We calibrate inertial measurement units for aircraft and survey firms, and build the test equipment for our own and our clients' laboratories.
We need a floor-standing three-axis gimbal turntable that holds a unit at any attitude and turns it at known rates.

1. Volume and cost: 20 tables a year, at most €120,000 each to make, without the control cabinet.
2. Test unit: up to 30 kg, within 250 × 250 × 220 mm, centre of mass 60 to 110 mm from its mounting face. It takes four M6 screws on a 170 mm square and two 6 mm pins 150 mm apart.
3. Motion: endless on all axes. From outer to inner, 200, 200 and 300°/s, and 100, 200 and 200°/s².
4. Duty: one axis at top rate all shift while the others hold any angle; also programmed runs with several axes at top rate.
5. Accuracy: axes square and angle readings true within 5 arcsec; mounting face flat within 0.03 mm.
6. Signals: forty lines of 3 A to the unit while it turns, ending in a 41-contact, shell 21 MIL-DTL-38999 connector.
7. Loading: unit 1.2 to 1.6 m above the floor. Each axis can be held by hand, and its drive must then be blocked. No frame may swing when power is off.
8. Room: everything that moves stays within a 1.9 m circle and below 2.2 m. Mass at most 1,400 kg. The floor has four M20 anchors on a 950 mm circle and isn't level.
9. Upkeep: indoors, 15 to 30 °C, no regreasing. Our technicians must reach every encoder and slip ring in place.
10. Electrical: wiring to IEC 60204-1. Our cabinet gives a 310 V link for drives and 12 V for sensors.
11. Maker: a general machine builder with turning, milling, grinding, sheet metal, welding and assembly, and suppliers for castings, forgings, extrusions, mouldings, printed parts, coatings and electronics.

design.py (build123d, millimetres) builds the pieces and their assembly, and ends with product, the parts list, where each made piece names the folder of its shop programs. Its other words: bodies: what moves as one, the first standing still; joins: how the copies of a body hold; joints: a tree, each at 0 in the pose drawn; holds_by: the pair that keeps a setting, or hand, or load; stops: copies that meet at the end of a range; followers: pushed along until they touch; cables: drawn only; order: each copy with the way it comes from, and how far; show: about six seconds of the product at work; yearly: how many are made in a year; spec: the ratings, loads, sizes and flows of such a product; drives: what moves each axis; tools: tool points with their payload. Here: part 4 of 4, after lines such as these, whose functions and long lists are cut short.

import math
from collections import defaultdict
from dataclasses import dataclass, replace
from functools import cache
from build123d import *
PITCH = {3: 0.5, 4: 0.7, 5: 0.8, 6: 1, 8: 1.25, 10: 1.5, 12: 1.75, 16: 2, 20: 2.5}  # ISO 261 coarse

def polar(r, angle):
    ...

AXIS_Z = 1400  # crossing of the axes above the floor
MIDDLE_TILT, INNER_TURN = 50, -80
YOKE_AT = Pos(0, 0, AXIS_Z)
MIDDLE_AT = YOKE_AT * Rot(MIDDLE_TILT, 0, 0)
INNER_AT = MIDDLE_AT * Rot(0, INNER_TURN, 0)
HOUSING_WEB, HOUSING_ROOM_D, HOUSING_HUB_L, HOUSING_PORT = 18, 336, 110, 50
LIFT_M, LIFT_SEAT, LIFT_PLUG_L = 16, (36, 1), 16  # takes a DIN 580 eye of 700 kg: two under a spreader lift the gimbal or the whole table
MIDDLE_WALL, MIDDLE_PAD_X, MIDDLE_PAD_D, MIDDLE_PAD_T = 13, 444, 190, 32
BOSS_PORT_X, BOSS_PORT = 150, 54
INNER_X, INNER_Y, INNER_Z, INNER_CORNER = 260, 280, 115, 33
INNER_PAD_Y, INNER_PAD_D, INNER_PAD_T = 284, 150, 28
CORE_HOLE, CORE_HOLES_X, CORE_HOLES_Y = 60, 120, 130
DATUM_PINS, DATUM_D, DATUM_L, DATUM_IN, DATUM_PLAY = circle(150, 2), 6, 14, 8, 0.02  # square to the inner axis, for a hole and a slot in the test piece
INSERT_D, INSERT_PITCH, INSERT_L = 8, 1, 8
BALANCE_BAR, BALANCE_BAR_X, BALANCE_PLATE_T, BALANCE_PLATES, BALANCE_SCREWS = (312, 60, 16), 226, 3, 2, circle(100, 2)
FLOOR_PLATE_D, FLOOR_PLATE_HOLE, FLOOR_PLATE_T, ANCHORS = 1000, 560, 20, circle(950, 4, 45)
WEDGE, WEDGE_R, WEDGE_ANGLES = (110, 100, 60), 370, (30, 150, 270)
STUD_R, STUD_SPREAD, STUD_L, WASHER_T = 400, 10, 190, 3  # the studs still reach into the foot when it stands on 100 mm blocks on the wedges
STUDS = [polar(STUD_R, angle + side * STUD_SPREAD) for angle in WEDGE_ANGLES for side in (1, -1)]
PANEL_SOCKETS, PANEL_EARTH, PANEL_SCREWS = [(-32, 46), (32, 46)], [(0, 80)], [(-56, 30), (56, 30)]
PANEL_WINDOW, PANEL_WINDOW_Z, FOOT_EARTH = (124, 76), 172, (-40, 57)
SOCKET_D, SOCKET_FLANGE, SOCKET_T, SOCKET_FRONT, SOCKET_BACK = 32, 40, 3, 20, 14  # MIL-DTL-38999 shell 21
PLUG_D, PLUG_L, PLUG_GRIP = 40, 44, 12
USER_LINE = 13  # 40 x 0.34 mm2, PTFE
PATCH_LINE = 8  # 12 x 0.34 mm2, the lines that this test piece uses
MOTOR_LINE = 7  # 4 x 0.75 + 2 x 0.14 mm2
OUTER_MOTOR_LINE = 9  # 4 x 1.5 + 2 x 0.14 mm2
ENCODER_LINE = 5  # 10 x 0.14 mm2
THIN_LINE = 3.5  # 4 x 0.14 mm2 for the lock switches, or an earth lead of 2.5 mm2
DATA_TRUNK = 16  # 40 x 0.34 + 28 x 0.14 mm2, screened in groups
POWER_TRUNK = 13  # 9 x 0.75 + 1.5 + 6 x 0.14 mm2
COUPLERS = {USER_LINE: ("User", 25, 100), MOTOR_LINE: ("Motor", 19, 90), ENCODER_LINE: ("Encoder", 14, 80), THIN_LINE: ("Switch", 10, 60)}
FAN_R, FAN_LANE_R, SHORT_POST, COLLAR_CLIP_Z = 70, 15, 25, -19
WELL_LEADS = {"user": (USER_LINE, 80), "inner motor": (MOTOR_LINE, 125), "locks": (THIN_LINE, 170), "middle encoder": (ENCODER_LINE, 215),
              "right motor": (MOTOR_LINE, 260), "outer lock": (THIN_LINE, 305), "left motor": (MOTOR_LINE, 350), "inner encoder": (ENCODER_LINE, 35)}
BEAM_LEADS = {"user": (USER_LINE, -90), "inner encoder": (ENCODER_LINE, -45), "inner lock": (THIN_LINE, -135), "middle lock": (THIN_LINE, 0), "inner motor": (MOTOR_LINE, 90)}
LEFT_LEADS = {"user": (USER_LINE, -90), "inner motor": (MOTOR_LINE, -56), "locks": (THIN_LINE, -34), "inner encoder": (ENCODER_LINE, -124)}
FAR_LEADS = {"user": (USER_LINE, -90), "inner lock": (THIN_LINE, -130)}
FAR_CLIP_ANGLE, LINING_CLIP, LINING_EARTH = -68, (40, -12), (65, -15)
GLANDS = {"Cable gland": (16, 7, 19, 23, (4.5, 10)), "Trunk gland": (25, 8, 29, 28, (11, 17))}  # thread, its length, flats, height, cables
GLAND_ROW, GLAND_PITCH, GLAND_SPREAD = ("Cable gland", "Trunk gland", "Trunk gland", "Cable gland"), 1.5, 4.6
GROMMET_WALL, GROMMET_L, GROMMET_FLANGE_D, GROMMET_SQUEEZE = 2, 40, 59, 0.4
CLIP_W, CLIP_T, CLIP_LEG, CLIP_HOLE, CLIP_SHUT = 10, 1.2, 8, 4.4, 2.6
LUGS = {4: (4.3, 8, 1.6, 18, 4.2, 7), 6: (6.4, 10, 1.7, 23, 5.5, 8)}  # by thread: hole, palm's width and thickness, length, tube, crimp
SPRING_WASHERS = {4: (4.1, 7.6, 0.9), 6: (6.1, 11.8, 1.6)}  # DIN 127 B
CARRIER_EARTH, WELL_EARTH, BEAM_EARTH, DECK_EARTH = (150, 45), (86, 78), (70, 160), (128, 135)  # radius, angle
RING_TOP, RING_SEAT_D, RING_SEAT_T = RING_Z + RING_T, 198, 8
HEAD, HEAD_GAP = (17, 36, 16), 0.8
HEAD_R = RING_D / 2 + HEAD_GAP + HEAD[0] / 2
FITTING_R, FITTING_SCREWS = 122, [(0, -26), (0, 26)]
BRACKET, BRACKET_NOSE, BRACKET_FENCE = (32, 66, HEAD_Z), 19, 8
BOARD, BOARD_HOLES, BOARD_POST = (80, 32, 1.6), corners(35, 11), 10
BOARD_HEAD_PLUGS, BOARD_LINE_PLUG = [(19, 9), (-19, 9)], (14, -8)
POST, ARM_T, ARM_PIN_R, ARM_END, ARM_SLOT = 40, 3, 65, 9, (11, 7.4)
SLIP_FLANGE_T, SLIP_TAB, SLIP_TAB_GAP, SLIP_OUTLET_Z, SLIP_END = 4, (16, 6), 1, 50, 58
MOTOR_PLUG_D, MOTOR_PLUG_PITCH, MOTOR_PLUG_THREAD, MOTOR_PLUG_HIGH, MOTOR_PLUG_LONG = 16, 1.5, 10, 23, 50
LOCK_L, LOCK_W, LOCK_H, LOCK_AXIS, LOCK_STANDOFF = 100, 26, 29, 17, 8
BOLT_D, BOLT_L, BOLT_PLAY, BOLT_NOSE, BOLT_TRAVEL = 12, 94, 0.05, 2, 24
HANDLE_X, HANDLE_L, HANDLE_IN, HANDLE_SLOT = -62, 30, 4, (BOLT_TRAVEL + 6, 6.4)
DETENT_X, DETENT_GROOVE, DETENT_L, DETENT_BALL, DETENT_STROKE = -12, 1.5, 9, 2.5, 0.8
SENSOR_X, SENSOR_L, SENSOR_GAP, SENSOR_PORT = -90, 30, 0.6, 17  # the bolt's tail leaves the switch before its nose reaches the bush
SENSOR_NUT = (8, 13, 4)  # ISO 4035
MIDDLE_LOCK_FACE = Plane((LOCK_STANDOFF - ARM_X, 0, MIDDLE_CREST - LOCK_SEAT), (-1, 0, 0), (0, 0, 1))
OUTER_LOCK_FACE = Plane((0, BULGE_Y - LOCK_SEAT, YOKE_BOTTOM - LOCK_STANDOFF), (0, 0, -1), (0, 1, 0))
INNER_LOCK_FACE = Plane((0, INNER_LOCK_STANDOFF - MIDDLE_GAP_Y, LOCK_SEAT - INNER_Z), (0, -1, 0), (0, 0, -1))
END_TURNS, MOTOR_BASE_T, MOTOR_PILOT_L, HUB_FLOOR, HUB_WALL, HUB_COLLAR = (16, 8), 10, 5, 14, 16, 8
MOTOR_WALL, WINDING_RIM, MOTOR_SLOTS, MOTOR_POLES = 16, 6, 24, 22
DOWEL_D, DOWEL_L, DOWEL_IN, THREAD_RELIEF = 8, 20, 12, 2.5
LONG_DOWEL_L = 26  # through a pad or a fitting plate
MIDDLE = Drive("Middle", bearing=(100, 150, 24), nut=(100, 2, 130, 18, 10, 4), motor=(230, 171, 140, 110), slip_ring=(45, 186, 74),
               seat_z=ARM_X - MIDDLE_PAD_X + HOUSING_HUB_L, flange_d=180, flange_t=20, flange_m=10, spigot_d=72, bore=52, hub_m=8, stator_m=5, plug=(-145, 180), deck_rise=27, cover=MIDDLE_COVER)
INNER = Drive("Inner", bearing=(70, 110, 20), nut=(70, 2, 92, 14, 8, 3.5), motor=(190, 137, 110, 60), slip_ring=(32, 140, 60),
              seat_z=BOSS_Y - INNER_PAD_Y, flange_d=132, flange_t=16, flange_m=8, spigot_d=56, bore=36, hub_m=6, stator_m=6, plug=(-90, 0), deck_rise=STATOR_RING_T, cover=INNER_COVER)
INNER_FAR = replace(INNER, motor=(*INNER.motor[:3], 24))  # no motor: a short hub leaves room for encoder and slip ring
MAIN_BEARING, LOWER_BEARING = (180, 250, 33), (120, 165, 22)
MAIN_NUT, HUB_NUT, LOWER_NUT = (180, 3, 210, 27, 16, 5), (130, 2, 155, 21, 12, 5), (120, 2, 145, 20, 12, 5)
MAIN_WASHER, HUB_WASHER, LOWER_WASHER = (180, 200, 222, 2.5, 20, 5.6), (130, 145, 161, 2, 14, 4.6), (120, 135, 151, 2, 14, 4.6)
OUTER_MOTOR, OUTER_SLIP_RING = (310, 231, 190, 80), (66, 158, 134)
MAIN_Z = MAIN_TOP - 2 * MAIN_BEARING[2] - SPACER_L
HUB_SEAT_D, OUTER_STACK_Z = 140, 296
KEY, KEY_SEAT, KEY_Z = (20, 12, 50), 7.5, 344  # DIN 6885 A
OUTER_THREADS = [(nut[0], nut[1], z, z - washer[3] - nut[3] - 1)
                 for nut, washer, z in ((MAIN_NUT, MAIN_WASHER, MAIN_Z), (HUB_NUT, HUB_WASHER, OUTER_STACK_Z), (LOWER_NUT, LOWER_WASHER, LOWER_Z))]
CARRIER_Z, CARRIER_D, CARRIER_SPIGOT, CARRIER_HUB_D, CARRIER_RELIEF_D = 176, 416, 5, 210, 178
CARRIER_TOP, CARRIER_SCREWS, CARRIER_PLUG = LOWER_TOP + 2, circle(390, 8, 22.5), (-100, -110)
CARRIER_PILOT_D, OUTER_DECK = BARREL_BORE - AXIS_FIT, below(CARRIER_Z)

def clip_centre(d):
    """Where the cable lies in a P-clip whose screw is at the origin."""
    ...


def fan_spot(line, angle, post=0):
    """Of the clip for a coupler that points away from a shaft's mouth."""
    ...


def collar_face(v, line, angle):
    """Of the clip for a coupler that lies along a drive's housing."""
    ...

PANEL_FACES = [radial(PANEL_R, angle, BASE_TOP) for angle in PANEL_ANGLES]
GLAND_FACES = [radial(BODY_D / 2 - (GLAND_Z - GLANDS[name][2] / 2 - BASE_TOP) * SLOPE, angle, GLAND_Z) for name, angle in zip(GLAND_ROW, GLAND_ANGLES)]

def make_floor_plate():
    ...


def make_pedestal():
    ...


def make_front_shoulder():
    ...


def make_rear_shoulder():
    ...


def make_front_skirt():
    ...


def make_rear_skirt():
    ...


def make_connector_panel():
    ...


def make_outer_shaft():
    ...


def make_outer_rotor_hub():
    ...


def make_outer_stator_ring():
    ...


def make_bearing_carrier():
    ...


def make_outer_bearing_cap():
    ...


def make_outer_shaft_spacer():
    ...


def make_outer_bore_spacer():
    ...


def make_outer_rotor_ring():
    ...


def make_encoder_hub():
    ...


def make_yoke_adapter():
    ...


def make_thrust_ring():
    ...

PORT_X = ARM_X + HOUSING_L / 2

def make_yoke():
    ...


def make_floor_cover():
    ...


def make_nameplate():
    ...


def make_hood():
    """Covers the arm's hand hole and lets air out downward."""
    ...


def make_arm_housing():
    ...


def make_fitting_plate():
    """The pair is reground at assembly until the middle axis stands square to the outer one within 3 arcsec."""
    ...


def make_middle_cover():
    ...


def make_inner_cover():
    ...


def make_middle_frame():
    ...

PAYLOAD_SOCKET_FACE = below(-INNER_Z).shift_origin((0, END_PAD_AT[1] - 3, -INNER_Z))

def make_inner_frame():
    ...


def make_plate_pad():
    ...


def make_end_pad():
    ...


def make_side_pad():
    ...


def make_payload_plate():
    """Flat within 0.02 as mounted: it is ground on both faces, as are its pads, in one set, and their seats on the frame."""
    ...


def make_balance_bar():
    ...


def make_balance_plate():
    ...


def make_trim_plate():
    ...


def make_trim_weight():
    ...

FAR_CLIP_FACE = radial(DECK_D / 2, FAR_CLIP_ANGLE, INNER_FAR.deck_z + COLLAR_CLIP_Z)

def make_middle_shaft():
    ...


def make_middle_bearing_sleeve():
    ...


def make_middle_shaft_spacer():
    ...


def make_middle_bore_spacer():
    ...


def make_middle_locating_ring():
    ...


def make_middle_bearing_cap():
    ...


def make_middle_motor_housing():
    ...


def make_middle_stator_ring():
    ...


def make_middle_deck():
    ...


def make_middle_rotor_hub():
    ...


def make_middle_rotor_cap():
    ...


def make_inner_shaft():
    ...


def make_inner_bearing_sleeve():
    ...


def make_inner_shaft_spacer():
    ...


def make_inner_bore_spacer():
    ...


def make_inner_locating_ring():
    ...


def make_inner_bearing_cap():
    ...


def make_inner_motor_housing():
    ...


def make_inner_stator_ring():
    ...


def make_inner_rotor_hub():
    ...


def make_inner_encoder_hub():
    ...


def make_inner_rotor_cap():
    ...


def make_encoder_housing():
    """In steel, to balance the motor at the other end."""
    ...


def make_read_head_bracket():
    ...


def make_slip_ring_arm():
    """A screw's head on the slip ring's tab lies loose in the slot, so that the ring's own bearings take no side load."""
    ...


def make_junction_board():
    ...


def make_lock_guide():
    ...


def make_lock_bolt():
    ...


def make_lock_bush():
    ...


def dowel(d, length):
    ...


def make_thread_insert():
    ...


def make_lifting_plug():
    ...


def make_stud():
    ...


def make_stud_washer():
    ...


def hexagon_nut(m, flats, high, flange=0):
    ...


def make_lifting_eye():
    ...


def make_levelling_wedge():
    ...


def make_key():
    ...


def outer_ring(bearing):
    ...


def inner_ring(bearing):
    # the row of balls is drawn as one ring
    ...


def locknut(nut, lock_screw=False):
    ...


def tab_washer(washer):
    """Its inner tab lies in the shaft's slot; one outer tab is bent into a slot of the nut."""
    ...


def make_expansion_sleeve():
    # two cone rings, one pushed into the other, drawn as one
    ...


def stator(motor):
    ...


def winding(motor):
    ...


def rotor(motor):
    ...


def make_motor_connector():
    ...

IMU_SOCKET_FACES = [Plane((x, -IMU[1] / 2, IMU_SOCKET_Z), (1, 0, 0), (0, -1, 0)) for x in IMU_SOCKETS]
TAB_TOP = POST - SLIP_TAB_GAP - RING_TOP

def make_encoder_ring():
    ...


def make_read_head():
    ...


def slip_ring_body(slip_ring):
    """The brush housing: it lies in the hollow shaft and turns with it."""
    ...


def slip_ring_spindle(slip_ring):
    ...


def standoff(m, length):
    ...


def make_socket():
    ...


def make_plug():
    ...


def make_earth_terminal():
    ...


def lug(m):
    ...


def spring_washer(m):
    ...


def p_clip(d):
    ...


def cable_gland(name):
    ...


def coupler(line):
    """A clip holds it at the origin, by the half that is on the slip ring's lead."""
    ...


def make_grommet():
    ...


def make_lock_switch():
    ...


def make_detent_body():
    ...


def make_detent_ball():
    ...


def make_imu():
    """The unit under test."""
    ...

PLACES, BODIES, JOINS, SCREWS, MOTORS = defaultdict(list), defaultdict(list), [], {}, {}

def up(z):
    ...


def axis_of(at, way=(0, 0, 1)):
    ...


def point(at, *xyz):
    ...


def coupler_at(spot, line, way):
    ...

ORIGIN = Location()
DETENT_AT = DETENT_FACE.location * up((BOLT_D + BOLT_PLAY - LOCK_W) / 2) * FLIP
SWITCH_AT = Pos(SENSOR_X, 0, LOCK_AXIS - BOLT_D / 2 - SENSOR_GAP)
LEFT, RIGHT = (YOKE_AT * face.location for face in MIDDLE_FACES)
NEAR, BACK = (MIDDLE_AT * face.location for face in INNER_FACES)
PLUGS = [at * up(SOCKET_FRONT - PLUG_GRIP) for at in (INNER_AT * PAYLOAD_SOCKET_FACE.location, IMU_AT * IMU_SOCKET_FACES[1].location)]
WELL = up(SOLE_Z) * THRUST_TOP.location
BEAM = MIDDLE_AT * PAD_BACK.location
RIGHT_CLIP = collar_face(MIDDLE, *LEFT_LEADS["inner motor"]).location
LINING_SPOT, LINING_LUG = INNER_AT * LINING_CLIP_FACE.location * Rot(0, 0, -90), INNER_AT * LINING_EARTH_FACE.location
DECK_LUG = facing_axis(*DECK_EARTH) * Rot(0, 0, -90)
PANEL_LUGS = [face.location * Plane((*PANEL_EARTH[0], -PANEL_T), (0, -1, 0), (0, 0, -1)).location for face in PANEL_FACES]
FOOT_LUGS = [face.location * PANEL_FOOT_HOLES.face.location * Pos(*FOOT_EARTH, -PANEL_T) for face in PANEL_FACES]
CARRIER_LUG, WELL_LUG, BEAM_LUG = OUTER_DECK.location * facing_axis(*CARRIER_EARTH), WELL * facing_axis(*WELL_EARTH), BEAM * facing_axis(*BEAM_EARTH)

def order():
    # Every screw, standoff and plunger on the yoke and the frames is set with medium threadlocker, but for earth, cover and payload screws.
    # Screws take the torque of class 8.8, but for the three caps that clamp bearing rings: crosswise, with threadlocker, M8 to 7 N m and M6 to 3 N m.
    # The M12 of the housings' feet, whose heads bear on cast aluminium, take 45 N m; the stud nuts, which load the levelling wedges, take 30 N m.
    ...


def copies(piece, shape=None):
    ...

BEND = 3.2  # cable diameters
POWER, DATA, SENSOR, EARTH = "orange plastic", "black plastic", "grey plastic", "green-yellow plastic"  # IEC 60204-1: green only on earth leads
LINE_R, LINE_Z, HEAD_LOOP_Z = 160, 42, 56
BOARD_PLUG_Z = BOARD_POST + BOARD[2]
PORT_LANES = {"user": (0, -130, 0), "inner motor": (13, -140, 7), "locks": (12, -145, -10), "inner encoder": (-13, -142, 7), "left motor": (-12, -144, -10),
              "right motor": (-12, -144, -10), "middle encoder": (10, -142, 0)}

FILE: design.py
def cable(body, d, finish, *way):
    """A cable along straight runs with round bends."""
    through = [(way[0], (way[1] - way[0]).normalized())]
    for a, b, c in zip(way, way[1:], way[2:]):
        come, go = (b - a).normalized(), (c - b).normalized()
        half = math.radians(come.get_angle(go)) / 2
        reach, bulge = BEND * d * math.tan(half), BEND * d * (1 / math.cos(half) - 1)
        through += [(b - come * reach, come), (b + (go - come).normalized() * bulge, (come + go).normalized()), (b + go * reach, go)]
    through.append((way[-1], (way[-1] - way[-2]).normalized()))
    return {"d": d, "finish": finish, "through": [[body, [round(v, 2) for v in p], [round(v, 4) for v in t]] for p, t in through]}


def run(at, *points):
    return [point(at, *p) for p in points]


def head_cables(body, deck):
    z = BRACKET[2] + HEAD[2] / 2
    return [cable(body, 4, DATA, *run(deck, (r, -HEAD[1] / 2, z), (r, -HEAD[1] - 4, z), (r, -HEAD[1] - 4, HEAD_LOOP_Z),
                                      (x, y - FITTING_R, HEAD_LOOP_Z), (x, y - FITTING_R, BOARD_PLUG_Z)))
            for r, (x, y) in zip((HEAD_R, -HEAD_R), BOARD_HEAD_PLUGS)]


def board_lead(deck, z=LINE_Z):
    x, y = BOARD_LINE_PLUG
    return run(deck, (x, y - FITTING_R, BOARD_PLUG_Z), (x, y - FITTING_R, z))


def encoder_lead(at, v, clip, end):
    """From the board, through its clip and along the drive as far as end."""
    x, y, _ = point(clip, *clip_centre(ENCODER_LINE))
    return board_lead(at * up(v.deck_z)) + run(at, (x, y, v.deck_z + LINE_Z), (x, y, end))


def coupler_lead(spot, line, reach, way=1):
    """A coupler's near end, its other end."""
    length = COUPLERS[line][2]
    return run(coupler_at(spot, line, way), *[(0, 0, z) for z in (-length / 4, 3 * length / 4, 3 * length / 4 + reach)])


def colour(line):
    return {USER_LINE: DATA, MOTOR_LINE: POWER}.get(line, SENSOR)


def fan_cables(body, at, leads, post, depth, lug):
    """A slip ring's leads, out of the shaft to their couplers and its earth lug, and where the harness goes on from each coupler."""
    lines, onward = [], {}
    for name, (line, angle) in leads.items():
        end, *onward[name] = coupler_lead(at * fan_spot(line, angle, post), line, 6 * line)
        lane, z = polar(FAN_LANE_R * (line != USER_LINE), angle), post + clip_centre(COUPLERS[line][1])[2]
        lines.append(cable(body, line, colour(line), *run(at, (*lane, -depth), (*lane, z)), end))
    earth = lug_lead(lug, 4, (lug.position - at.position).length - 20)
    return lines + [cable(body, THIN_LINE, EARTH, *earth, earth[1] - Vector(axis_of(at)) * (depth + LUGS[4][4] / 2))], onward


def collar_cables(body, at, v, leads):
    """The same for the leads of a slip ring's spindle."""
    lines, onward, r, z = [], {}, v.slip_ring[0] / 2, v.deck_z + SLIP_OUTLET_Z
    for name, (line, angle) in leads.items():
        end, onward[name], _ = coupler_lead(collar_face(v, line, angle).location, line, 0, -1)
        lines.append(cable(body, line, colour(line), *run(at, (*polar(r, angle), z), (end.X, end.Y, z), end)))
    lug, bend = lug_lead(up(v.deck_z) * DECK_LUG, 4, 27)
    earth = run(at, lug, bend, (bend.X, bend.Y, z), (*polar(r, math.degrees(math.atan2(bend.Y, bend.X))), z))
    return lines + [cable(body, THIN_LINE, EARTH, *earth)], onward


def along(at, start, z):
    return run(at, start, (start.X, start.Y, z))


def switch_lead(lock, reach):
    return run(lock * SWITCH_AT, (0, 0, -SENSOR_L), (0, 0, -SENSOR_L - reach))


def motor_lead(plug, length):
    return run(plug, (0, -MOTOR_PLUG_LONG, MOTOR_PLUG_HIGH), (0, -length, MOTOR_PLUG_HIGH))


def lug_lead(spot, m, reach):
    _, wide, _, length, tube, _ = LUGS[m]
    return run(spot, (length - wide / 2, 0, tube / 2), (reach, 0, tube / 2))


def winding_cable(body, plug, depth, *onward):
    return cable(body, 5, POWER, *run(plug, (0, 0, -MOTOR_PLUG_THREAD), (0, 0, -depth)), *onward)


def pedestal_cables():
    deck, plug, body = OUTER_DECK.location, OUTER_DECK.location * Pos(*CARRIER_PLUG), "pedestal"
    sockets = [face.location * Pos(x, y) for face in PANEL_FACES for x, y in PANEL_SOCKETS]
    encoder, data, power, motor = ([point(gland.location, 0, 0, -80), point(gland.location, 0, 0, 50), point(socket, 0, 0, -SOCKET_BACK)]
                                   for gland, socket in zip(GLAND_FACES, sockets))
    slip = [run(deck, (x, 1 - OUTER_SLIP_RING[0] / 2, SLIP_OUTLET_Z), (x, -LINE_R, SLIP_OUTLET_Z)) for x in (7.5, -8)]
    r, angle = CARRIER_EARTH
    x, y, _ = Vector(CARRIER_PLUG).normalized() * (OUTER_MOTOR[0] + OUTER_MOTOR[1]) / 4
    end_turns = point(deck, x, y, CARRIER_Z + END_TURNS[1] - OUTER_STACK_Z)  # the lead leans inward, clear of the stator's clamp ring
    return [cable(body, OUTER_MOTOR_LINE, POWER, *motor_lead(plug, 80), *motor), winding_cable(body, plug, CARRIER_TOP - CARRIER_Z, end_turns),
            cable(body, DATA_TRUNK, DATA, *slip[0], *data), cable(body, POWER_TRUNK, POWER, *slip[1], *power),
            cable(body, ENCODER_LINE, SENSOR, *board_lead(deck, LINE_Z - 10), *encoder), *head_cables(body, deck),
            *[cable(body, 5, EARTH, *lug_lead(stud, 6, 35), *lug_lead(foot, 6, -FOOT_EARTH[0])[::-1]) for stud, foot in zip(PANEL_LUGS, FOOT_LUGS)],
            cable(body, THIN_LINE, EARTH, *lug_lead(CARRIER_LUG, 4, 38), *run(deck, *[(*polar(to, angle), SLIP_OUTLET_Z) for to in (r - 38, OUTER_SLIP_RING[0] / 2)]))]


def yoke_cables():
    body, port = "yoke", PORT_X - MIDDLE_PAD_X
    ring, well = fan_cables(body, WELL, WELL_LEADS, POST, WELL.position.Z - (CARRIER_Z - RING_TOP + OUTER_SLIP_RING[1]), WELL_LUG)
    spindle, left = collar_cables(body, LEFT, MIDDLE, LEFT_LEADS)

    def down_arm(at, name):
        """Through the grommet, the arm and the well's window to the coupler; the outer leads pass over the inner ones."""
        x, y, z = PORT_LANES[name]
        top = point(at, x, y, port + z)
        end, beyond = well[name]
        return [top, Vector(top.X, top.Y, AXIS_Z - 545), Vector(math.copysign(380, top.X), end.Y / 5, end.Z + abs(end.Y) / 2), beyond, end]

    lines = [cable(body, USER_LINE, DATA, *along(LEFT, left["user"], MIDDLE.stack_z + 15), *down_arm(LEFT, "user")),
             *[cable(body, line, colour(line), *along(LEFT, left[name], port + PORT_LANES[name][2]), *down_arm(LEFT, name))
               for name, (line, _) in LEFT_LEADS.items() if name != "user"],
             cable(body, ENCODER_LINE, SENSOR, *encoder_lead(RIGHT, MIDDLE, RIGHT_CLIP, port), *down_arm(RIGHT, "middle encoder")),
             cable(body, THIN_LINE, SENSOR, *switch_lead(YOKE_AT * OUTER_LOCK_FACE.location, 75), *well["outer lock"][::-1])]
    for at, name in ((LEFT, "left motor"), (RIGHT, "right motor")):
        lead = motor_lead(MIDDLE.plug_at, MOTOR_PLUG_LONG + 30)
        lines += [cable(body, MOTOR_LINE, POWER, *run(at, *lead), *along(at, lead[1].rotate(Axis.Z, -18), port + PORT_LANES[name][2]), *down_arm(at, name)),
                  winding_cable(body, at * MIDDLE.plug_at, MOTOR_WALL + WINDING_RIM)]
    return ring + spindle + lines + head_cables(body, RIGHT * up(MIDDLE.deck_z))


def middle_cables():
    body, end = "middle frame", 345
    ring, beam = fan_cables(body, BEAM, BEAM_LEADS, SHORT_POST, MIDDLE_PAD_T + MIDDLE.deck_z + RING_TOP - MIDDLE.slip_ring[1], BEAM_LUG)
    spindle, far = collar_cables(body, BACK, INNER_FAR, FAR_LEADS)
    plug, inside = NEAR * INNER.plug_at, end - INNER_PAD_Y

    def round_frame(name, way, z=0):
        """Round the frame's corner to the coupler."""
        return run(MIDDLE_AT, (-326, way * end, z), (-380, way * 290, z)) + beam[name][::-1]

    def through_port(name, x):
        return run(BACK, (x, -BOSS_PORT_X, INNER.seat_z + 12), (x, -BOSS_PORT_X, inside)) + round_frame(name, 1, x)

    return [*ring, *spindle, *head_cables(body, BACK * up(INNER_FAR.deck_z)), winding_cable(body, plug, MOTOR_WALL + WINDING_RIM),
            cable(body, MOTOR_LINE, POWER, *motor_lead(plug, INNER.plug_face.origin.Z - inside), *round_frame("inner motor", -1)),
            cable(body, USER_LINE, DATA, *along(BACK, far["user"], inside), *round_frame("user", 1)),
            cable(body, ENCODER_LINE, SENSOR, *encoder_lead(BACK, INNER_FAR, FAR_CLIP_FACE.location, INNER.stack_z), *through_port("inner encoder", 18)),
            cable(body, THIN_LINE, SENSOR, *along(BACK, far["inner lock"], INNER.seat_z + 12), *through_port("inner lock", -18)),
            cable(body, THIN_LINE, SENSOR, *switch_lead(MIDDLE_AT * MIDDLE_LOCK_FACE.location, 4),
                  *coupler_lead(BEAM * fan_spot(*BEAM_LEADS["middle lock"], SHORT_POST), THIN_LINE, 4)[:0:-1])]


def inner_cables():
    body, slip_end, y = "inner frame", INNER_PAD_Y + INNER_FAR.deck_z + RING_TOP - INNER.slip_ring[1], PAYLOAD_SOCKET_FACE.origin.Y
    frame, imu = (run(at, (0, 0, PLUG_L), (0, 0, PLUG_L + 30)) for at in PLUGS)
    down, local, lane = Vector(axis_of(PLUGS[0])), INNER_AT.inverse(), 12
    start, end, hole = coupler_lead(local * LINING_SPOT, THIN_LINE, 30)
    lug, bend = lug_lead(local * LINING_LUG, 4, CORE_HOLES_X - LINING_EARTH[0])
    tail = switch_lead(INNER_LOCK_FACE.location, 10)
    return [cable(body, USER_LINE, DATA, *run(INNER_AT, (0, slip_end, 0), (0, y, 0), (0, y, SOCKET_BACK - INNER_Z))),
            cable(body, PATCH_LINE, DATA, *frame, imu[1] + down * (frame[1] - imu[1]).dot(down), *imu[::-1]),
            cable(body, THIN_LINE, EARTH, *run(INNER_AT, lug, bend, (bend.X, y, bend.Z), (-lane, y, 0), (-lane, slip_end, 0))),
            cable(body, THIN_LINE, SENSOR, *run(INNER_AT, *tail, (0, start.Y, start.Z), start)),
            cable(body, THIN_LINE, SENSOR, *run(INNER_AT, end, hole, (hole.X, -y, hole.Z), (BALANCE_BAR_X, -y, 0), (BALANCE_BAR_X, y, 0), (lane, y, 0), (lane, slip_end, 0)))]


# ================================================================ pieces
WHITE = "#e9e7e1 paint"
MADE = [
    ("aluminium A356", WHITE, ["Yoke", "Arm housing", "Middle frame", "Inner frame", "Front shoulder", "Rear shoulder"]),
    ("cast iron", "grey paint", ["Pedestal", "Bearing carrier"]),
    ("steel DC01", WHITE, ["Front skirt", "Rear skirt"]),
    ("aluminium 5052-H32", WHITE, ["Middle cover", "Inner cover", "Floor cover"]),
    ("aluminium 5052-H32", "anodised aluminium", ["Connector panel"]),
    ("aluminium 6061-T6", WHITE, ["Hood"]),
    ("aluminium 6061-T6", "#7c7971 anodised aluminium", ["Plate pad", "End pad", "Side pad"]),
    ("aluminium 6061-T6", "#858583 anodised aluminium", ["Payload plate"]),
    ("aluminium 6061-T6", "aluminium", ["Read head bracket", "Encoder hub", "Outer rotor ring", "Middle deck", "Inner encoder hub",
                                        *[f"{size} {piece}" for size in ("Middle", "Inner") for piece in ("motor housing", "stator ring", "rotor hub", "rotor cap")]]),
    ("alloy steel 42CrMo4", "steel", ["Outer shaft"]),
    ("steel C45", "steel", ["Yoke adapter", "Thrust ring", "Outer rotor hub", "Encoder housing", "Middle shaft", "Inner shaft", "Middle bearing sleeve", "Inner bearing sleeve",
                            *[f"{size} {piece}" for size in ("Outer", "Middle", "Inner") for piece in ("bearing cap", "shaft spacer", "bore spacer")]]),
    ("mild steel S235", "black paint", ["Floor plate"]),
    ("mild steel S235", "blackened steel", ["Outer stator ring", "Balance bar", "Balance plate", "Trim plate", "Trim weight", "Fitting plate"]),
    ("stainless steel 304", "stainless steel", ["Slip ring arm", "Middle locating ring", "Inner locating ring"]),
    ("steel C45", "nickel", ["Lock guide"]),
    ("stainless steel 420", "stainless steel", ["Lock bolt"]),
    ("phosphor bronze", "bronze", ["Lock bush"]),
    ("brass C260", "#5c4a1c brass", ["Nameplate"]),
    ("FR4", "green", ["Junction board"])]


def thread(male, d, pitch, z0, z1, at=ORIGIN):
    return {"male": male, "d": d, "pitch": pitch, "from": list(point(at, 0, 0, z0)), "to": list(point(at, 0, 0, z1))}


def bought(name, material, finish, grams, *threads):
    return {"bought": name, "material": material, "finish": finish, "grams": grams, **({"threads": list(threads)} if threads else {})}

def pieces():
    order()
    listed = {name: {"folder": name.lower().replace(" ", "_"), "material": material, "finish": finish} for material, finish, names in MADE for name in names}
    for name, threads in (("Outer shaft", OUTER_THREADS), ("Middle shaft", MIDDLE.threads), ("Inner shaft", INNER.threads)):
        listed[name]["threads"] = [thread(True, *t) for t in threads]
    listed["Floor plate"]["threads"] = [thread(False, 16, PITCH[16], FLOOR_PLATE_T, 0, Pos(x, y)) for x, y in STUDS]
    for name, (standard, m, length) in SCREWS.items():
        finish = {"Hood screw": WHITE, "Screw M12x35": WHITE, "Shoulder screw": WHITE, "Floor cover screw": "stainless steel"}.get(name, "blackened steel")
        listed[name] = {"bought": f"{standard} M{m}x{length}", "finish": finish}
    for size, number, bearing, grams in (("Outer", 71936, MAIN_BEARING, 4200), ("Lower", 71924, LOWER_BEARING, 1150),
                                         ("Middle", 7020, MIDDLE.bearing, 1250), ("Inner", 7014, INNER.bearing, 600)):
        name = "angular contact ball bearing {} AC{} P4, {} x {} x {}, greased for life".format(number, "" if size == "Outer" else " 2RZ", *bearing)
        listed[f"{size} bearing outer ring"] = bought(name, "bearing steel", "ground steel", round(0.45 * grams))
        listed[f"{size} bearing inner ring"] = bought(name, "bearing steel", "ground steel", round(0.55 * grams))
    for size, number, nut, grams in (("Outer", "DIN 981 KML36", MAIN_NUT, 1800), ("Hub", "DIN 981 KML26", HUB_NUT, 880), ("Lower", "DIN 981 KML24", LOWER_NUT, 780),
                                     ("Middle", "KMK20 with locking screw", MIDDLE.nut, 700), ("Inner", "KMK14 with locking screw", INNER.nut, 280)):
        listed[f"{size} locknut"] = bought(f"shaft locknut {number}, M{nut[0]}x{nut[1]}", "steel", "blackened steel", grams, thread(False, *nut[:2], 0, nut[3]))
    for size, number, grams in (("Outer", 36, 180), ("Hub", 26, 85), ("Lower", 24, 75)):
        listed[f"{size} tab washer"] = bought(f"tab washer DIN 5406 MBL{number}", "steel", "steel", grams)
    for d, grams in ((25, 1.7), (19, 1.35), (14, 1.1), (10, 0.85), (ENCODER_LINE, 0.6)):
        listed[f"P-clip {d}"] = bought(f"nylon P-clip {d} mm, {CLIP_W} wide, M4, black", "pa6", "black plastic", grams) | {"flexible": True}
    for line, kind, grams in ((USER_LINE, "push-pull, 48 contacts 3 A", 170), (MOTOR_LINE, "M17, 7 pins, 630 V, 14 A", 95),
                              (ENCODER_LINE, "M12, 12 pins", 45), (THIN_LINE, "M8, 4 pins", 16)):
        listed[f"{COUPLERS[line][0]} coupler"] = bought(f"keyed, screened cable connector, plug with socket, {kind}", "brass", "nickel", grams)
    for (name, (d, length, _, _, cables)), grams in zip(GLANDS.items(), (6.4, 15)):
        listed[name] = bought("cable gland M{} x {}, cable {} to {} mm, nylon".format(d, GLAND_PITCH, *cables), "pa6", "light grey plastic", grams,
                              thread(True, d, GLAND_PITCH, 0, -length))
    for m, wire, lug_grams, washer_grams in ((4, 2.5, 1.2, 0.19), (6, 6, 2.1, 0.86)):
        listed[f"Earth lug M{m}"] = bought(f"bare ring terminal {wire} mm2, M{m}", "copper, tinned", "tin", lug_grams)
        listed[f"Spring washer M{m}"] = bought("spring lock washer M{}, DIN 127 B, {} x {} x {}".format(m, *SPRING_WASHERS[m]), "zinc steel", "zinc steel", washer_grams)
    for size, motor, rating, grams in (("Outer", OUTER_MOTOR, "170 N m, peak 425 N m at 12 A", 31000), ("Middle", MIDDLE.motor, "70 N m, peak 175 N m at 7 A", 24700),
                                       ("Inner", INNER.motor, "30 N m, peak 77 N m at 3 A", 9600)):
        name = f"frameless torque motor {motor[0]} x {motor[3]}, bore {motor[2]}, {rating}, 310 V link, thermistor"
        listed[f"{size} stator"] = bought(name, "laminated silicon steel", "steel", round(0.42 * grams))
        listed[f"{size} winding"] = bought(name, "copper, potted", "copper", round(0.36 * grams))
        listed[f"{size} rotor"] = bought(name, "steel ring with neodymium magnets", "nickel", round(0.22 * grams))
    for size, slip_ring, ways, grams in (("Outer", OUTER_SLIP_RING, "78 ways 3 A, 12 ways 10 A", 1750), ("Middle", MIDDLE.slip_ring, "60 ways 3 A, 6 ways 10 A", 980),
                                         ("Inner", INNER.slip_ring, "44 ways 3 A, 2 ways 10 A", 400)):
        name = f"flanged slip ring {slip_ring[0]} x {slip_ring[1]}, gold contacts, {ways}"
        listed[f"{size} slip ring body"] = bought(name, "aluminium", "black anodised aluminium", round(0.6 * grams))
        listed[f"{size} slip ring spindle"] = bought(name, "aluminium", "aluminium", round(0.4 * grams),
                                                    thread(False, 4, PITCH[4], TAB_TOP, TAB_TOP - SLIP_TAB[1], Pos(0, ARM_PIN_R)))
    for name, m, length, grams in (("Board standoff", 3, BOARD_POST, 2), ("Short standoff", 4, SHORT_POST, 9), ("Standoff", 4, POST, 14)):
        listed[name] = bought(f"male-female hexagon standoff M{m} x {length} + {2 * m}, brass", "brass", "nickel", grams,
                              thread(True, m, PITCH[m], 0, -2 * m), thread(False, m, PITCH[m], length, length - 2 * m))
    plunger, coupling = "ball plunger M4 x 9, slot, steel, 4 to 9 N", (True, SOCKET_D, 1, SOCKET_FRONT - PLUG_GRIP - 2, SOCKET_FRONT)  # its three-start thread as one
    return listed | {
        "Dowel": {"bought": f"ISO2338 {DOWEL_D}x{DOWEL_L}"},
        "Long dowel": {"bought": f"ISO2338 {DOWEL_D}x{LONG_DOWEL_L}"},
        "Datum pin": {"bought": f"ISO2338 {DATUM_D}x{DATUM_L}"},
        "Lifting plug": bought(f"socket set screw DIN 913, M{LIFT_M} x {LIFT_PLUG_L}", "steel", WHITE, 20, thread(True, LIFT_M, PITCH[LIFT_M], 0, -LIFT_PLUG_L)),
        "Thread insert": bought(f"thin-wall thread insert M6 in M{INSERT_D} x {INSERT_PITCH}, {INSERT_L} long", "stainless steel", "stainless steel", 1.4,
                                thread(True, INSERT_D, INSERT_PITCH, 0, -INSERT_L), thread(False, 6, PITCH[6], 0, -INSERT_L)),
        "Stud": {"bought": f"ROD M16x{STUD_L}"},
        "Stud washer": {"bought": "ISO7089 M16"},
        "Stud nut": {"bought": "ISO4032 M16"},
        "Switch nut": {"bought": "ISO4035 M8x1"},
        "Earth nut": bought("serrated flange nut M6, class 8, zinc plated, DIN 6923", "steel, class 8", "zinc steel", 3.8, thread(False, 6, PITCH[6], 0, 6)),
        "Grommet": bought(f"sleeve grommet for a {HOUSING_PORT} mm hole, {GROMMET_L} long", "rubber", "black rubber", 20),
        "Key": bought("parallel key DIN6885 A {} x {} x {}, steel C45".format(*KEY), "steel C45", "steel", 86),
        "Lifting eye": bought("eye bolt DIN580 M20, 1200 kg, steel C15E, zinc-plated", "forged steel C15E", "zinc steel", 419, thread(True, 20, PITCH[20], -30, 0)),
        "Levelling wedge": bought("precision levelling wedge {} x {} x {}, 40 kN".format(*WEDGE), "cast iron", "blackened steel", 4600),
        "Expansion sleeve": bought("cone locking element 120 x 134 x 24, 6 kN m", "steel", "steel", 480),
        "Encoder ring": bought("absolute optical encoder ring 200, bore 170, 26 bit", "stainless steel", "stainless steel", 670),
        "Read head": bought("absolute optical encoder read head, BiSS-C, 5 V 0.15 A", "aluminium", "black anodised aluminium", 18),
        "Motor connector": bought("keyed power connector size 17, 7 pins, 630 V, 14 A, angled socket with plug", "brass", "nickel", 110,
                                  thread(True, MOTOR_PLUG_D, MOTOR_PLUG_PITCH, 0, -MOTOR_PLUG_THREAD)),
        "Panel socket": bought("keyed flange socket MIL-DTL-38999, shell 21, insert 21-35, 79 contacts 5 A", "aluminium", "nickel", 45),
        "Power socket": bought("keyed flange socket MIL-DTL-38999, shell 21, insert 21-16, 16 contacts 13 A", "aluminium", "nickel", 45),
        "Payload socket": bought("keyed flange socket MIL-DTL-38999, shell 21, 41 contacts", "aluminium", "nickel", 45, thread(*coupling)),
        "Plug": bought("keyed cable plug MIL-DTL-38999, shell 21, 41 pins", "aluminium", "nickel", 70, thread(False, SOCKET_D, 1, 0, PLUG_GRIP)),
        "Earth terminal": bought("earth terminal post M6", "brass", "nickel", 25, thread(True, 6, PITCH[6], 0, -12)),
        "Lock switch": bought("inductive proximity sensor M8x1 x 30, 1.5 mm, 10 to 30 V", "stainless steel", "stainless steel", 12, thread(True, 8, 1, 0, -SENSOR_L)),
        "Detent body": bought(plunger, "mild steel", "blackened steel", 0.67, thread(True, 4, PITCH[4], -DETENT_L, 0)),
        "Detent ball": bought(plunger, "hardened steel", "hardened steel", 0.064),
        "IMU": bought("inertial measurement unit under test", "aluminium", "black paint", 6500, thread(*coupling, IMU_SOCKET_FACES[1].location))}


if __name__ == "__main__":
    assembly = Compound(children=[
        *copies("Yoke", make_yoke()),  # Yoke
        *copies("Arm housing", make_arm_housing()),  # Arm housing
        *copies("Middle frame", make_middle_frame()),  # Middle frame
        *copies("Inner frame", make_inner_frame()),  # Inner frame
        *copies("Front shoulder", make_front_shoulder()),  # Front shoulder
        *copies("Rear shoulder", make_rear_shoulder()),  # Rear shoulder
        *copies("Pedestal", make_pedestal()),  # Pedestal
        *copies("Bearing carrier", make_bearing_carrier()),  # Bearing carrier
        *copies("Front skirt", make_front_skirt()),  # Front skirt
        *copies("Rear skirt", make_rear_skirt()),  # Rear skirt
        *copies("Middle cover", make_middle_cover()),  # Middle cover
        *copies("Inner cover", make_inner_cover()),  # Inner cover
        *copies("Floor cover", make_floor_cover()),  # Floor cover
        *copies("Connector panel", make_connector_panel()),  # Connector panel
        *copies("Hood", make_hood()),  # Hood
        *copies("Plate pad", make_plate_pad()),  # Plate pad
        *copies("End pad", make_end_pad()),  # End pad
        *copies("Side pad", make_side_pad()),  # Side pad
        *copies("Payload plate", make_payload_plate()),  # Payload plate
        *copies("Read head bracket", make_read_head_bracket()),  # Read head bracket
        *copies("Encoder hub", make_encoder_hub()),  # Encoder hub
        *copies("Outer rotor ring", make_outer_rotor_ring()),  # Outer rotor ring
        *copies("Middle motor housing", make_middle_motor_housing()),  # Middle motor housing
        *copies("Middle stator ring", make_middle_stator_ring()),  # Middle stator ring
        *copies("Middle deck", make_middle_deck()),  # Middle deck
        *copies("Middle rotor hub", make_middle_rotor_hub()),  # Middle rotor hub
        *copies("Middle rotor cap", make_middle_rotor_cap()),  # Middle rotor cap
        *copies("Inner motor housing", make_inner_motor_housing()),  # Inner motor housing
        *copies("Inner stator ring", make_inner_stator_ring()),  # Inner stator ring
        *copies("Inner rotor hub", make_inner_rotor_hub()),  # Inner rotor hub
        *copies("Inner encoder hub", make_inner_encoder_hub()),  # Inner encoder hub
        *copies("Inner rotor cap", make_inner_rotor_cap()),  # Inner rotor cap
        *copies("Outer shaft", make_outer_shaft()),  # Outer shaft
        *copies("Yoke adapter", make_yoke_adapter()),  # Yoke adapter
        *copies("Thrust ring", make_thrust_ring()),  # Thrust ring
        *copies("Outer rotor hub", make_outer_rotor_hub()),  # Outer rotor hub
        *copies("Encoder housing", make_encoder_housing()),  # Encoder housing
        *copies("Middle shaft", make_middle_shaft()),  # Middle shaft
        *copies("Inner shaft", make_inner_shaft()),  # Inner shaft
        *copies("Middle bearing sleeve", make_middle_bearing_sleeve()),  # Middle bearing sleeve
        *copies("Inner bearing sleeve", make_inner_bearing_sleeve()),  # Inner bearing sleeve
        *copies("Outer bearing cap", make_outer_bearing_cap()),  # Outer bearing cap
        *copies("Outer shaft spacer", make_outer_shaft_spacer()),  # Outer shaft spacer
        *copies("Outer bore spacer", make_outer_bore_spacer()),  # Outer bore spacer
        *copies("Middle bearing cap", make_middle_bearing_cap()),  # Middle bearing cap
        *copies("Middle shaft spacer", make_middle_shaft_spacer()),  # Middle shaft spacer
        *copies("Middle bore spacer", make_middle_bore_spacer()),  # Middle bore spacer
        *copies("Inner bearing cap", make_inner_bearing_cap()),  # Inner bearing cap
        *copies("Inner shaft spacer", make_inner_shaft_spacer()),  # Inner shaft spacer
        *copies("Inner bore spacer", make_inner_bore_spacer()),  # Inner bore spacer
        *copies("Floor plate", make_floor_plate()),  # Floor plate
        *copies("Outer stator ring", make_outer_stator_ring()),  # Outer stator ring
        *copies("Balance bar", make_balance_bar()),  # Balance bar
        *copies("Balance plate", make_balance_plate()),  # Balance plate
        *copies("Fitting plate", make_fitting_plate()),  # Fitting plate
        *copies("Trim plate", make_trim_plate()),  # Trim plate
        *copies("Trim weight", make_trim_weight()),  # Trim weight
        *copies("Slip ring arm", make_slip_ring_arm()),  # Slip ring arm
        *copies("Middle locating ring", make_middle_locating_ring()),  # Middle locating ring
        *copies("Inner locating ring", make_inner_locating_ring()),  # Inner locating ring
        *copies("Lock guide", make_lock_guide()),  # Lock guide
        *copies("Lock bolt", make_lock_bolt()),  # Lock bolt
        *copies("Lock bush", make_lock_bush()),  # Lock bush
        *copies("Nameplate", make_nameplate()),  # Nameplate
        *copies("Junction board", make_junction_board()),  # Junction board
        *copies("Screw M8x25"),  # Screw M8x25
        *copies("Screw M5x16"),  # Screw M5x16
        *copies("Screw M10x40"),  # Screw M10x40
        *copies("Screw M8x20"),  # Screw M8x20
        *copies("Screw M4x16"),  # Screw M4x16
        *copies("Screw M4x20"),  # Screw M4x20
        *copies("Screw M3x22"),  # Screw M3x22
        *copies("Screw M3x8"),  # Screw M3x8
        *copies("Screw M4x12"),  # Screw M4x12
        *copies("Screw M4x8"),  # Screw M4x8
        *copies("Screw M6x12"),  # Screw M6x12
        *copies("Shoulder screw"),  # Shoulder screw
        *copies("Button screw M6x12"),  # Button screw M6x12
        *copies("Screw M10x25"),  # Screw M10x25
        *copies("Lock handle"),  # Lock handle
        *copies("Sunk screw M6x16"),  # Sunk screw M6x16
        *copies("Screw M12x70"),  # Screw M12x70
        *copies("Floor cover screw"),  # Floor cover screw
        *copies("Sunk screw M5x16"),  # Sunk screw M5x16
        *copies("Screw M6x16"),  # Screw M6x16
        *copies("Screw M3x6"),  # Screw M3x6
        *copies("Screw M4x6"),  # Screw M4x6
        *copies("Screw M8x30"),  # Screw M8x30
        *copies("Screw M8x35"),  # Screw M8x35
        *copies("Screw M8x40"),  # Screw M8x40
        *copies("Screw M6x25"),  # Screw M6x25
        *copies("Screw M6x35"),  # Screw M6x35
        *copies("Screw M6x50"),  # Screw M6x50
        *copies("Button screw M5x10"),  # Button screw M5x10
        *copies("Screw M12x35"),  # Screw M12x35
        *copies("Hood screw"),  # Hood screw
        *copies("Outer bearing outer ring", outer_ring(MAIN_BEARING)),  # Outer bearing outer ring
        *copies("Outer bearing inner ring", inner_ring(MAIN_BEARING)),  # Outer bearing inner ring
        *copies("Lower bearing outer ring", outer_ring(LOWER_BEARING)),  # Lower bearing outer ring
        *copies("Lower bearing inner ring", inner_ring(LOWER_BEARING)),  # Lower bearing inner ring
        *copies("Middle bearing outer ring", outer_ring(MIDDLE.bearing)),  # Middle bearing outer ring
        *copies("Middle bearing inner ring", inner_ring(MIDDLE.bearing)),  # Middle bearing inner ring
        *copies("Inner bearing outer ring", outer_ring(INNER.bearing)),  # Inner bearing outer ring
        *copies("Inner bearing inner ring", inner_ring(INNER.bearing)),  # Inner bearing inner ring
        *copies("Outer locknut", locknut(MAIN_NUT)),  # Outer locknut
        *copies("Hub locknut", locknut(HUB_NUT)),  # Hub locknut
        *copies("Lower locknut", locknut(LOWER_NUT)),  # Lower locknut
        *copies("Middle locknut", locknut(MIDDLE.nut, lock_screw=True)),  # Middle locknut
        *copies("Inner locknut", locknut(INNER.nut, lock_screw=True)),  # Inner locknut
        *copies("Outer tab washer", tab_washer(MAIN_WASHER)),  # Outer tab washer
        *copies("Hub tab washer", tab_washer(HUB_WASHER)),  # Hub tab washer
        *copies("Lower tab washer", tab_washer(LOWER_WASHER)),  # Lower tab washer
        *copies("Outer stator", stator(OUTER_MOTOR)),  # Outer stator
        *copies("Outer winding", winding(OUTER_MOTOR)),  # Outer winding
        *copies("Outer rotor", rotor(OUTER_MOTOR)),  # Outer rotor
        *copies("Middle stator", stator(MIDDLE.motor)),  # Middle stator
        *copies("Middle winding", winding(MIDDLE.motor)),  # Middle winding
        *copies("Middle rotor", rotor(MIDDLE.motor)),  # Middle rotor
        *copies("Inner stator", stator(INNER.motor)),  # Inner stator
        *copies("Inner winding", winding(INNER.motor)),  # Inner winding
        *copies("Inner rotor", rotor(INNER.motor)),  # Inner rotor
        *copies("Outer slip ring body", slip_ring_body(OUTER_SLIP_RING)),  # Outer slip ring body
        *copies("Outer slip ring spindle", slip_ring_spindle(OUTER_SLIP_RING)),  # Outer slip ring spindle
        *copies("Middle slip ring body", slip_ring_body(MIDDLE.slip_ring)),  # Middle slip ring body
        *copies("Middle slip ring spindle", slip_ring_spindle(MIDDLE.slip_ring)),  # Middle slip ring spindle
        *copies("Inner slip ring body", slip_ring_body(INNER.slip_ring)),  # Inner slip ring body
        *copies("Inner slip ring spindle", slip_ring_spindle(INNER.slip_ring)),  # Inner slip ring spindle
        *copies("Board standoff", standoff(3, BOARD_POST)),  # Board standoff
        *copies("Short standoff", standoff(4, SHORT_POST)),  # Short standoff
        *copies("Standoff", standoff(4, POST)),  # Standoff
        *copies("Dowel", dowel(DOWEL_D, DOWEL_L)),  # Dowel
        *copies("Long dowel", dowel(DOWEL_D, LONG_DOWEL_L)),  # Long dowel
        *copies("Datum pin", dowel(DATUM_D, DATUM_L)),  # Datum pin
        *copies("Thread insert", make_thread_insert()),  # Thread insert
        *copies("Lifting plug", make_lifting_plug()),  # Lifting plug
        *copies("Stud", make_stud()),  # Stud
        *copies("Stud washer", make_stud_washer()),  # Stud washer
        *copies("Stud nut", hexagon_nut(16, 24, 14.8)),  # Stud nut
        *copies("Key", make_key()),  # Key
        *copies("Lifting eye", make_lifting_eye()),  # Lifting eye
        *copies("Levelling wedge", make_levelling_wedge()),  # Levelling wedge
        *copies("Expansion sleeve", make_expansion_sleeve()),  # Expansion sleeve
        *copies("Encoder ring", make_encoder_ring()),  # Encoder ring
        *copies("Read head", make_read_head()),  # Read head
        *copies("Motor connector", make_motor_connector()),  # Motor connector
        *copies("Panel socket", make_socket()),  # Panel socket
        *copies("Power socket", make_socket()),  # Power socket
        *copies("Payload socket", make_socket()),  # Payload socket
        *copies("Plug", make_plug()),  # Plug
        *copies("User coupler", coupler(USER_LINE)),  # User coupler
        *copies("Motor coupler", coupler(MOTOR_LINE)),  # Motor coupler
        *copies("Encoder coupler", coupler(ENCODER_LINE)),  # Encoder coupler
        *copies("Switch coupler", coupler(THIN_LINE)),  # Switch coupler
        *copies("Earth terminal", make_earth_terminal()),  # Earth terminal
        *copies("Earth nut", hexagon_nut(6, 10, 6, flange=14.2)),  # Earth nut
        *copies("Earth lug M4", lug(4)),  # Earth lug M4
        *copies("Earth lug M6", lug(6)),  # Earth lug M6
        *copies("Spring washer M4", spring_washer(4)),  # Spring washer M4
        *copies("Spring washer M6", spring_washer(6)),  # Spring washer M6
        *copies("P-clip 25", p_clip(25)),  # P-clip 25
        *copies("P-clip 19", p_clip(19)),  # P-clip 19
        *copies("P-clip 14", p_clip(14)),  # P-clip 14
        *copies("P-clip 10", p_clip(10)),  # P-clip 10
        *copies("P-clip 5", p_clip(ENCODER_LINE)),  # P-clip 5
        *copies("Cable gland", cable_gland("Cable gland")),  # Cable gland
        *copies("Trunk gland", cable_gland("Trunk gland")),  # Trunk gland
        *copies("Grommet", make_grommet()),  # Grommet
        *copies("Lock switch", make_lock_switch()),  # Lock switch
        *copies("Switch nut", hexagon_nut(*SENSOR_NUT)),  # Switch nut
        *copies("Detent body", make_detent_body()),  # Detent body
        *copies("Detent ball", make_detent_ball()),  # Detent ball
        *copies("IMU", make_imu()),  # IMU
    ])

CROSSING = [0, 0, AXIS_Z]
LOCKS = [("outer", 1, "yoke", YOKE_AT * OUTER_LOCK_FACE.location, {}), ("middle", 2, "middle frame", MIDDLE_AT * MIDDLE_LOCK_FACE.location, {"after": {"middle": -MIDDLE_TILT}}),
         ("inner", 3, "inner frame", INNER_AT * INNER_LOCK_FACE.location, {"after": {"inner": 180 - INNER_TURN}})]

product = {
    "name": "Three-axis gimbal test turntable",
    "yearly": 20,
    "pieces": pieces(),
    "bodies": dict(BODIES),
    "joins": JOINS,
    "joints": [
        {"name": "outer", "type": "hinge", "on": "pedestal", "moves": "yoke", "at": [0, 0, MAIN_Z], "axis": [0, 0, 1]},
        {"name": "middle", "type": "hinge", "on": "yoke", "moves": "middle frame", "at": CROSSING, "axis": [1, 0, 0]},
        {"name": "inner", "type": "hinge", "on": "middle frame", "moves": "inner frame", "at": CROSSING, "axis": axis_of(MIDDLE_AT, (0, 1, 0))},
        *[{"name": f"{name} lock", "type": "slide", "on": body, "moves": f"{name} bolt", "at": list(point(at, HANDLE_X, 0, LOCK_AXIS)), "axis": axis_of(at, (1, 0, 0)),
           "range": [0, BOLT_TRAVEL], "holds_by": [f"Detent ball-{k}", f"Lock bolt-{k}"], **first} for name, k, body, at, first in LOCKS],
        *[{"name": f"{name} detent", "type": "slide", "on": body, "moves": f"{name} ball", "at": list((at * DETENT_AT).position),
           "axis": axis_of(at * DETENT_AT, (0, 0, -1)), "range": [0, DETENT_STROKE]} for name, k, body, at, first in LOCKS]],
    "stops": [{"joint": f"{name} lock", "at": end, "between": [f"Lock handle-{k}", f"Lock guide-{k}"]} for name, k, *_ in LOCKS for end in (0, BOLT_TRAVEL)],
    "followers": [{"joint": f"{name} detent", "between": [f"Detent ball-{k}", f"Lock bolt-{k}"], "toward": -1} for name, k, *_ in LOCKS],
    # Each axis keeps its top rate for good while the others hold any angle; top rates on several axes at once lie between rated and peak torque, and are short-time duty.
    "drives": [
        {"joint": "outer", "by": MOTORS["Outer"], "rated": 170, "peak": 425, "speed": 200},
        {"joint": "middle", "by": MOTORS["Middle"], "rated": 140, "peak": 350, "speed": 200},  # the sum of two like motors, one in each arm; "by" names the left one
        {"joint": "inner", "by": MOTORS["Inner"], "rated": 30, "peak": 77, "speed": 300}],
    "tools": [{"on": "Payload plate-1", "at": CROSSING, "payload_kg": 30}],
    # All rails come from the control cabinet, which has their breakers and fuses, through the four sockets at the pedestal's rear.
    # The frames pass each other closely, so the table runs behind a fence. Its gate, the stop button, a shot lock bolt or a hot winding
    # brakes the axes electrically and then cuts the amplifiers; without power a contactor shorts the windings through resistors.
    # All three lock bolts are shot for loading. Cabinet and fence are left out
    #   Three phases from a 310 V link, each motor with its own amplifier, thermistor pair and earth core:
    #     outer motor, 12 A peak: socket 4 (6 of 16 contacts), 9 mm cable, connector in the bearing carrier.
    #     the other three: socket 3 (9 phases, 6 thermistor wires, earth), power trunk, outer slip ring, couplers in the well.
    #     two middle motors, 7 A peak each: a 7 mm cable up each arm, connector under the cover.
    #     inner motor, 3 A peak: 7 mm cable up the left arm, middle slip ring, 7 mm cable round the middle frame.
    #   12 V, 1 A: three junction boards, each making 5 V, 0.3 A for two read heads, and the three lock switches:
    #     outer encoder: socket 1. Middle encoder and outer lock switch: socket 2, data trunk, outer slip ring.
    #     inner encoder and middle lock switch: on through the middle slip ring. Inner lock switch: on through the inner one too.
    #   40 user lines, 3 A, 48 V at most, and their screen on a way of its own: socket 2, data trunk, all three slip rings, 13 mm cable,
    #     socket 5 on the inner frame, patch cable to the unit under test.
    #   Earth, past the bearings: each panel's stud, 6 mm2 to the pedestal. Each slip ring carries it on two 10 A ways side by side, with a 2.5 mm2
    #     lead to a lug at either end: bearing carrier to yoke, yoke to middle frame, middle frame to inner frame.
    #   Ways in use, 3 A and 10 A: outer ring 76 and 11, middle ring 58 and 5, inner ring 44 and 2.
    #   The slip rings' leads end in couplers, or in the rear-release crimp contacts of sockets 2, 3 and 5. Like sockets are keyed differently.
    "cables": [*pedestal_cables(), *yoke_cables(), *middle_cables(), *inner_cables()],
    "order": order(),
    "show": [
        {"move": {"middle": -MIDDLE_TILT, "inner": -INNER_TURN}, "seconds": 1.5},
        {"move": {"outer": 90, "middle": 90 - MIDDLE_TILT, "inner": 90 - INNER_TURN}, "seconds": 2},
        {"move": {"outer": 360, "middle": 360, "inner": 720}, "seconds": 3.5}],
    "spec": {"grams": 1150000},
}
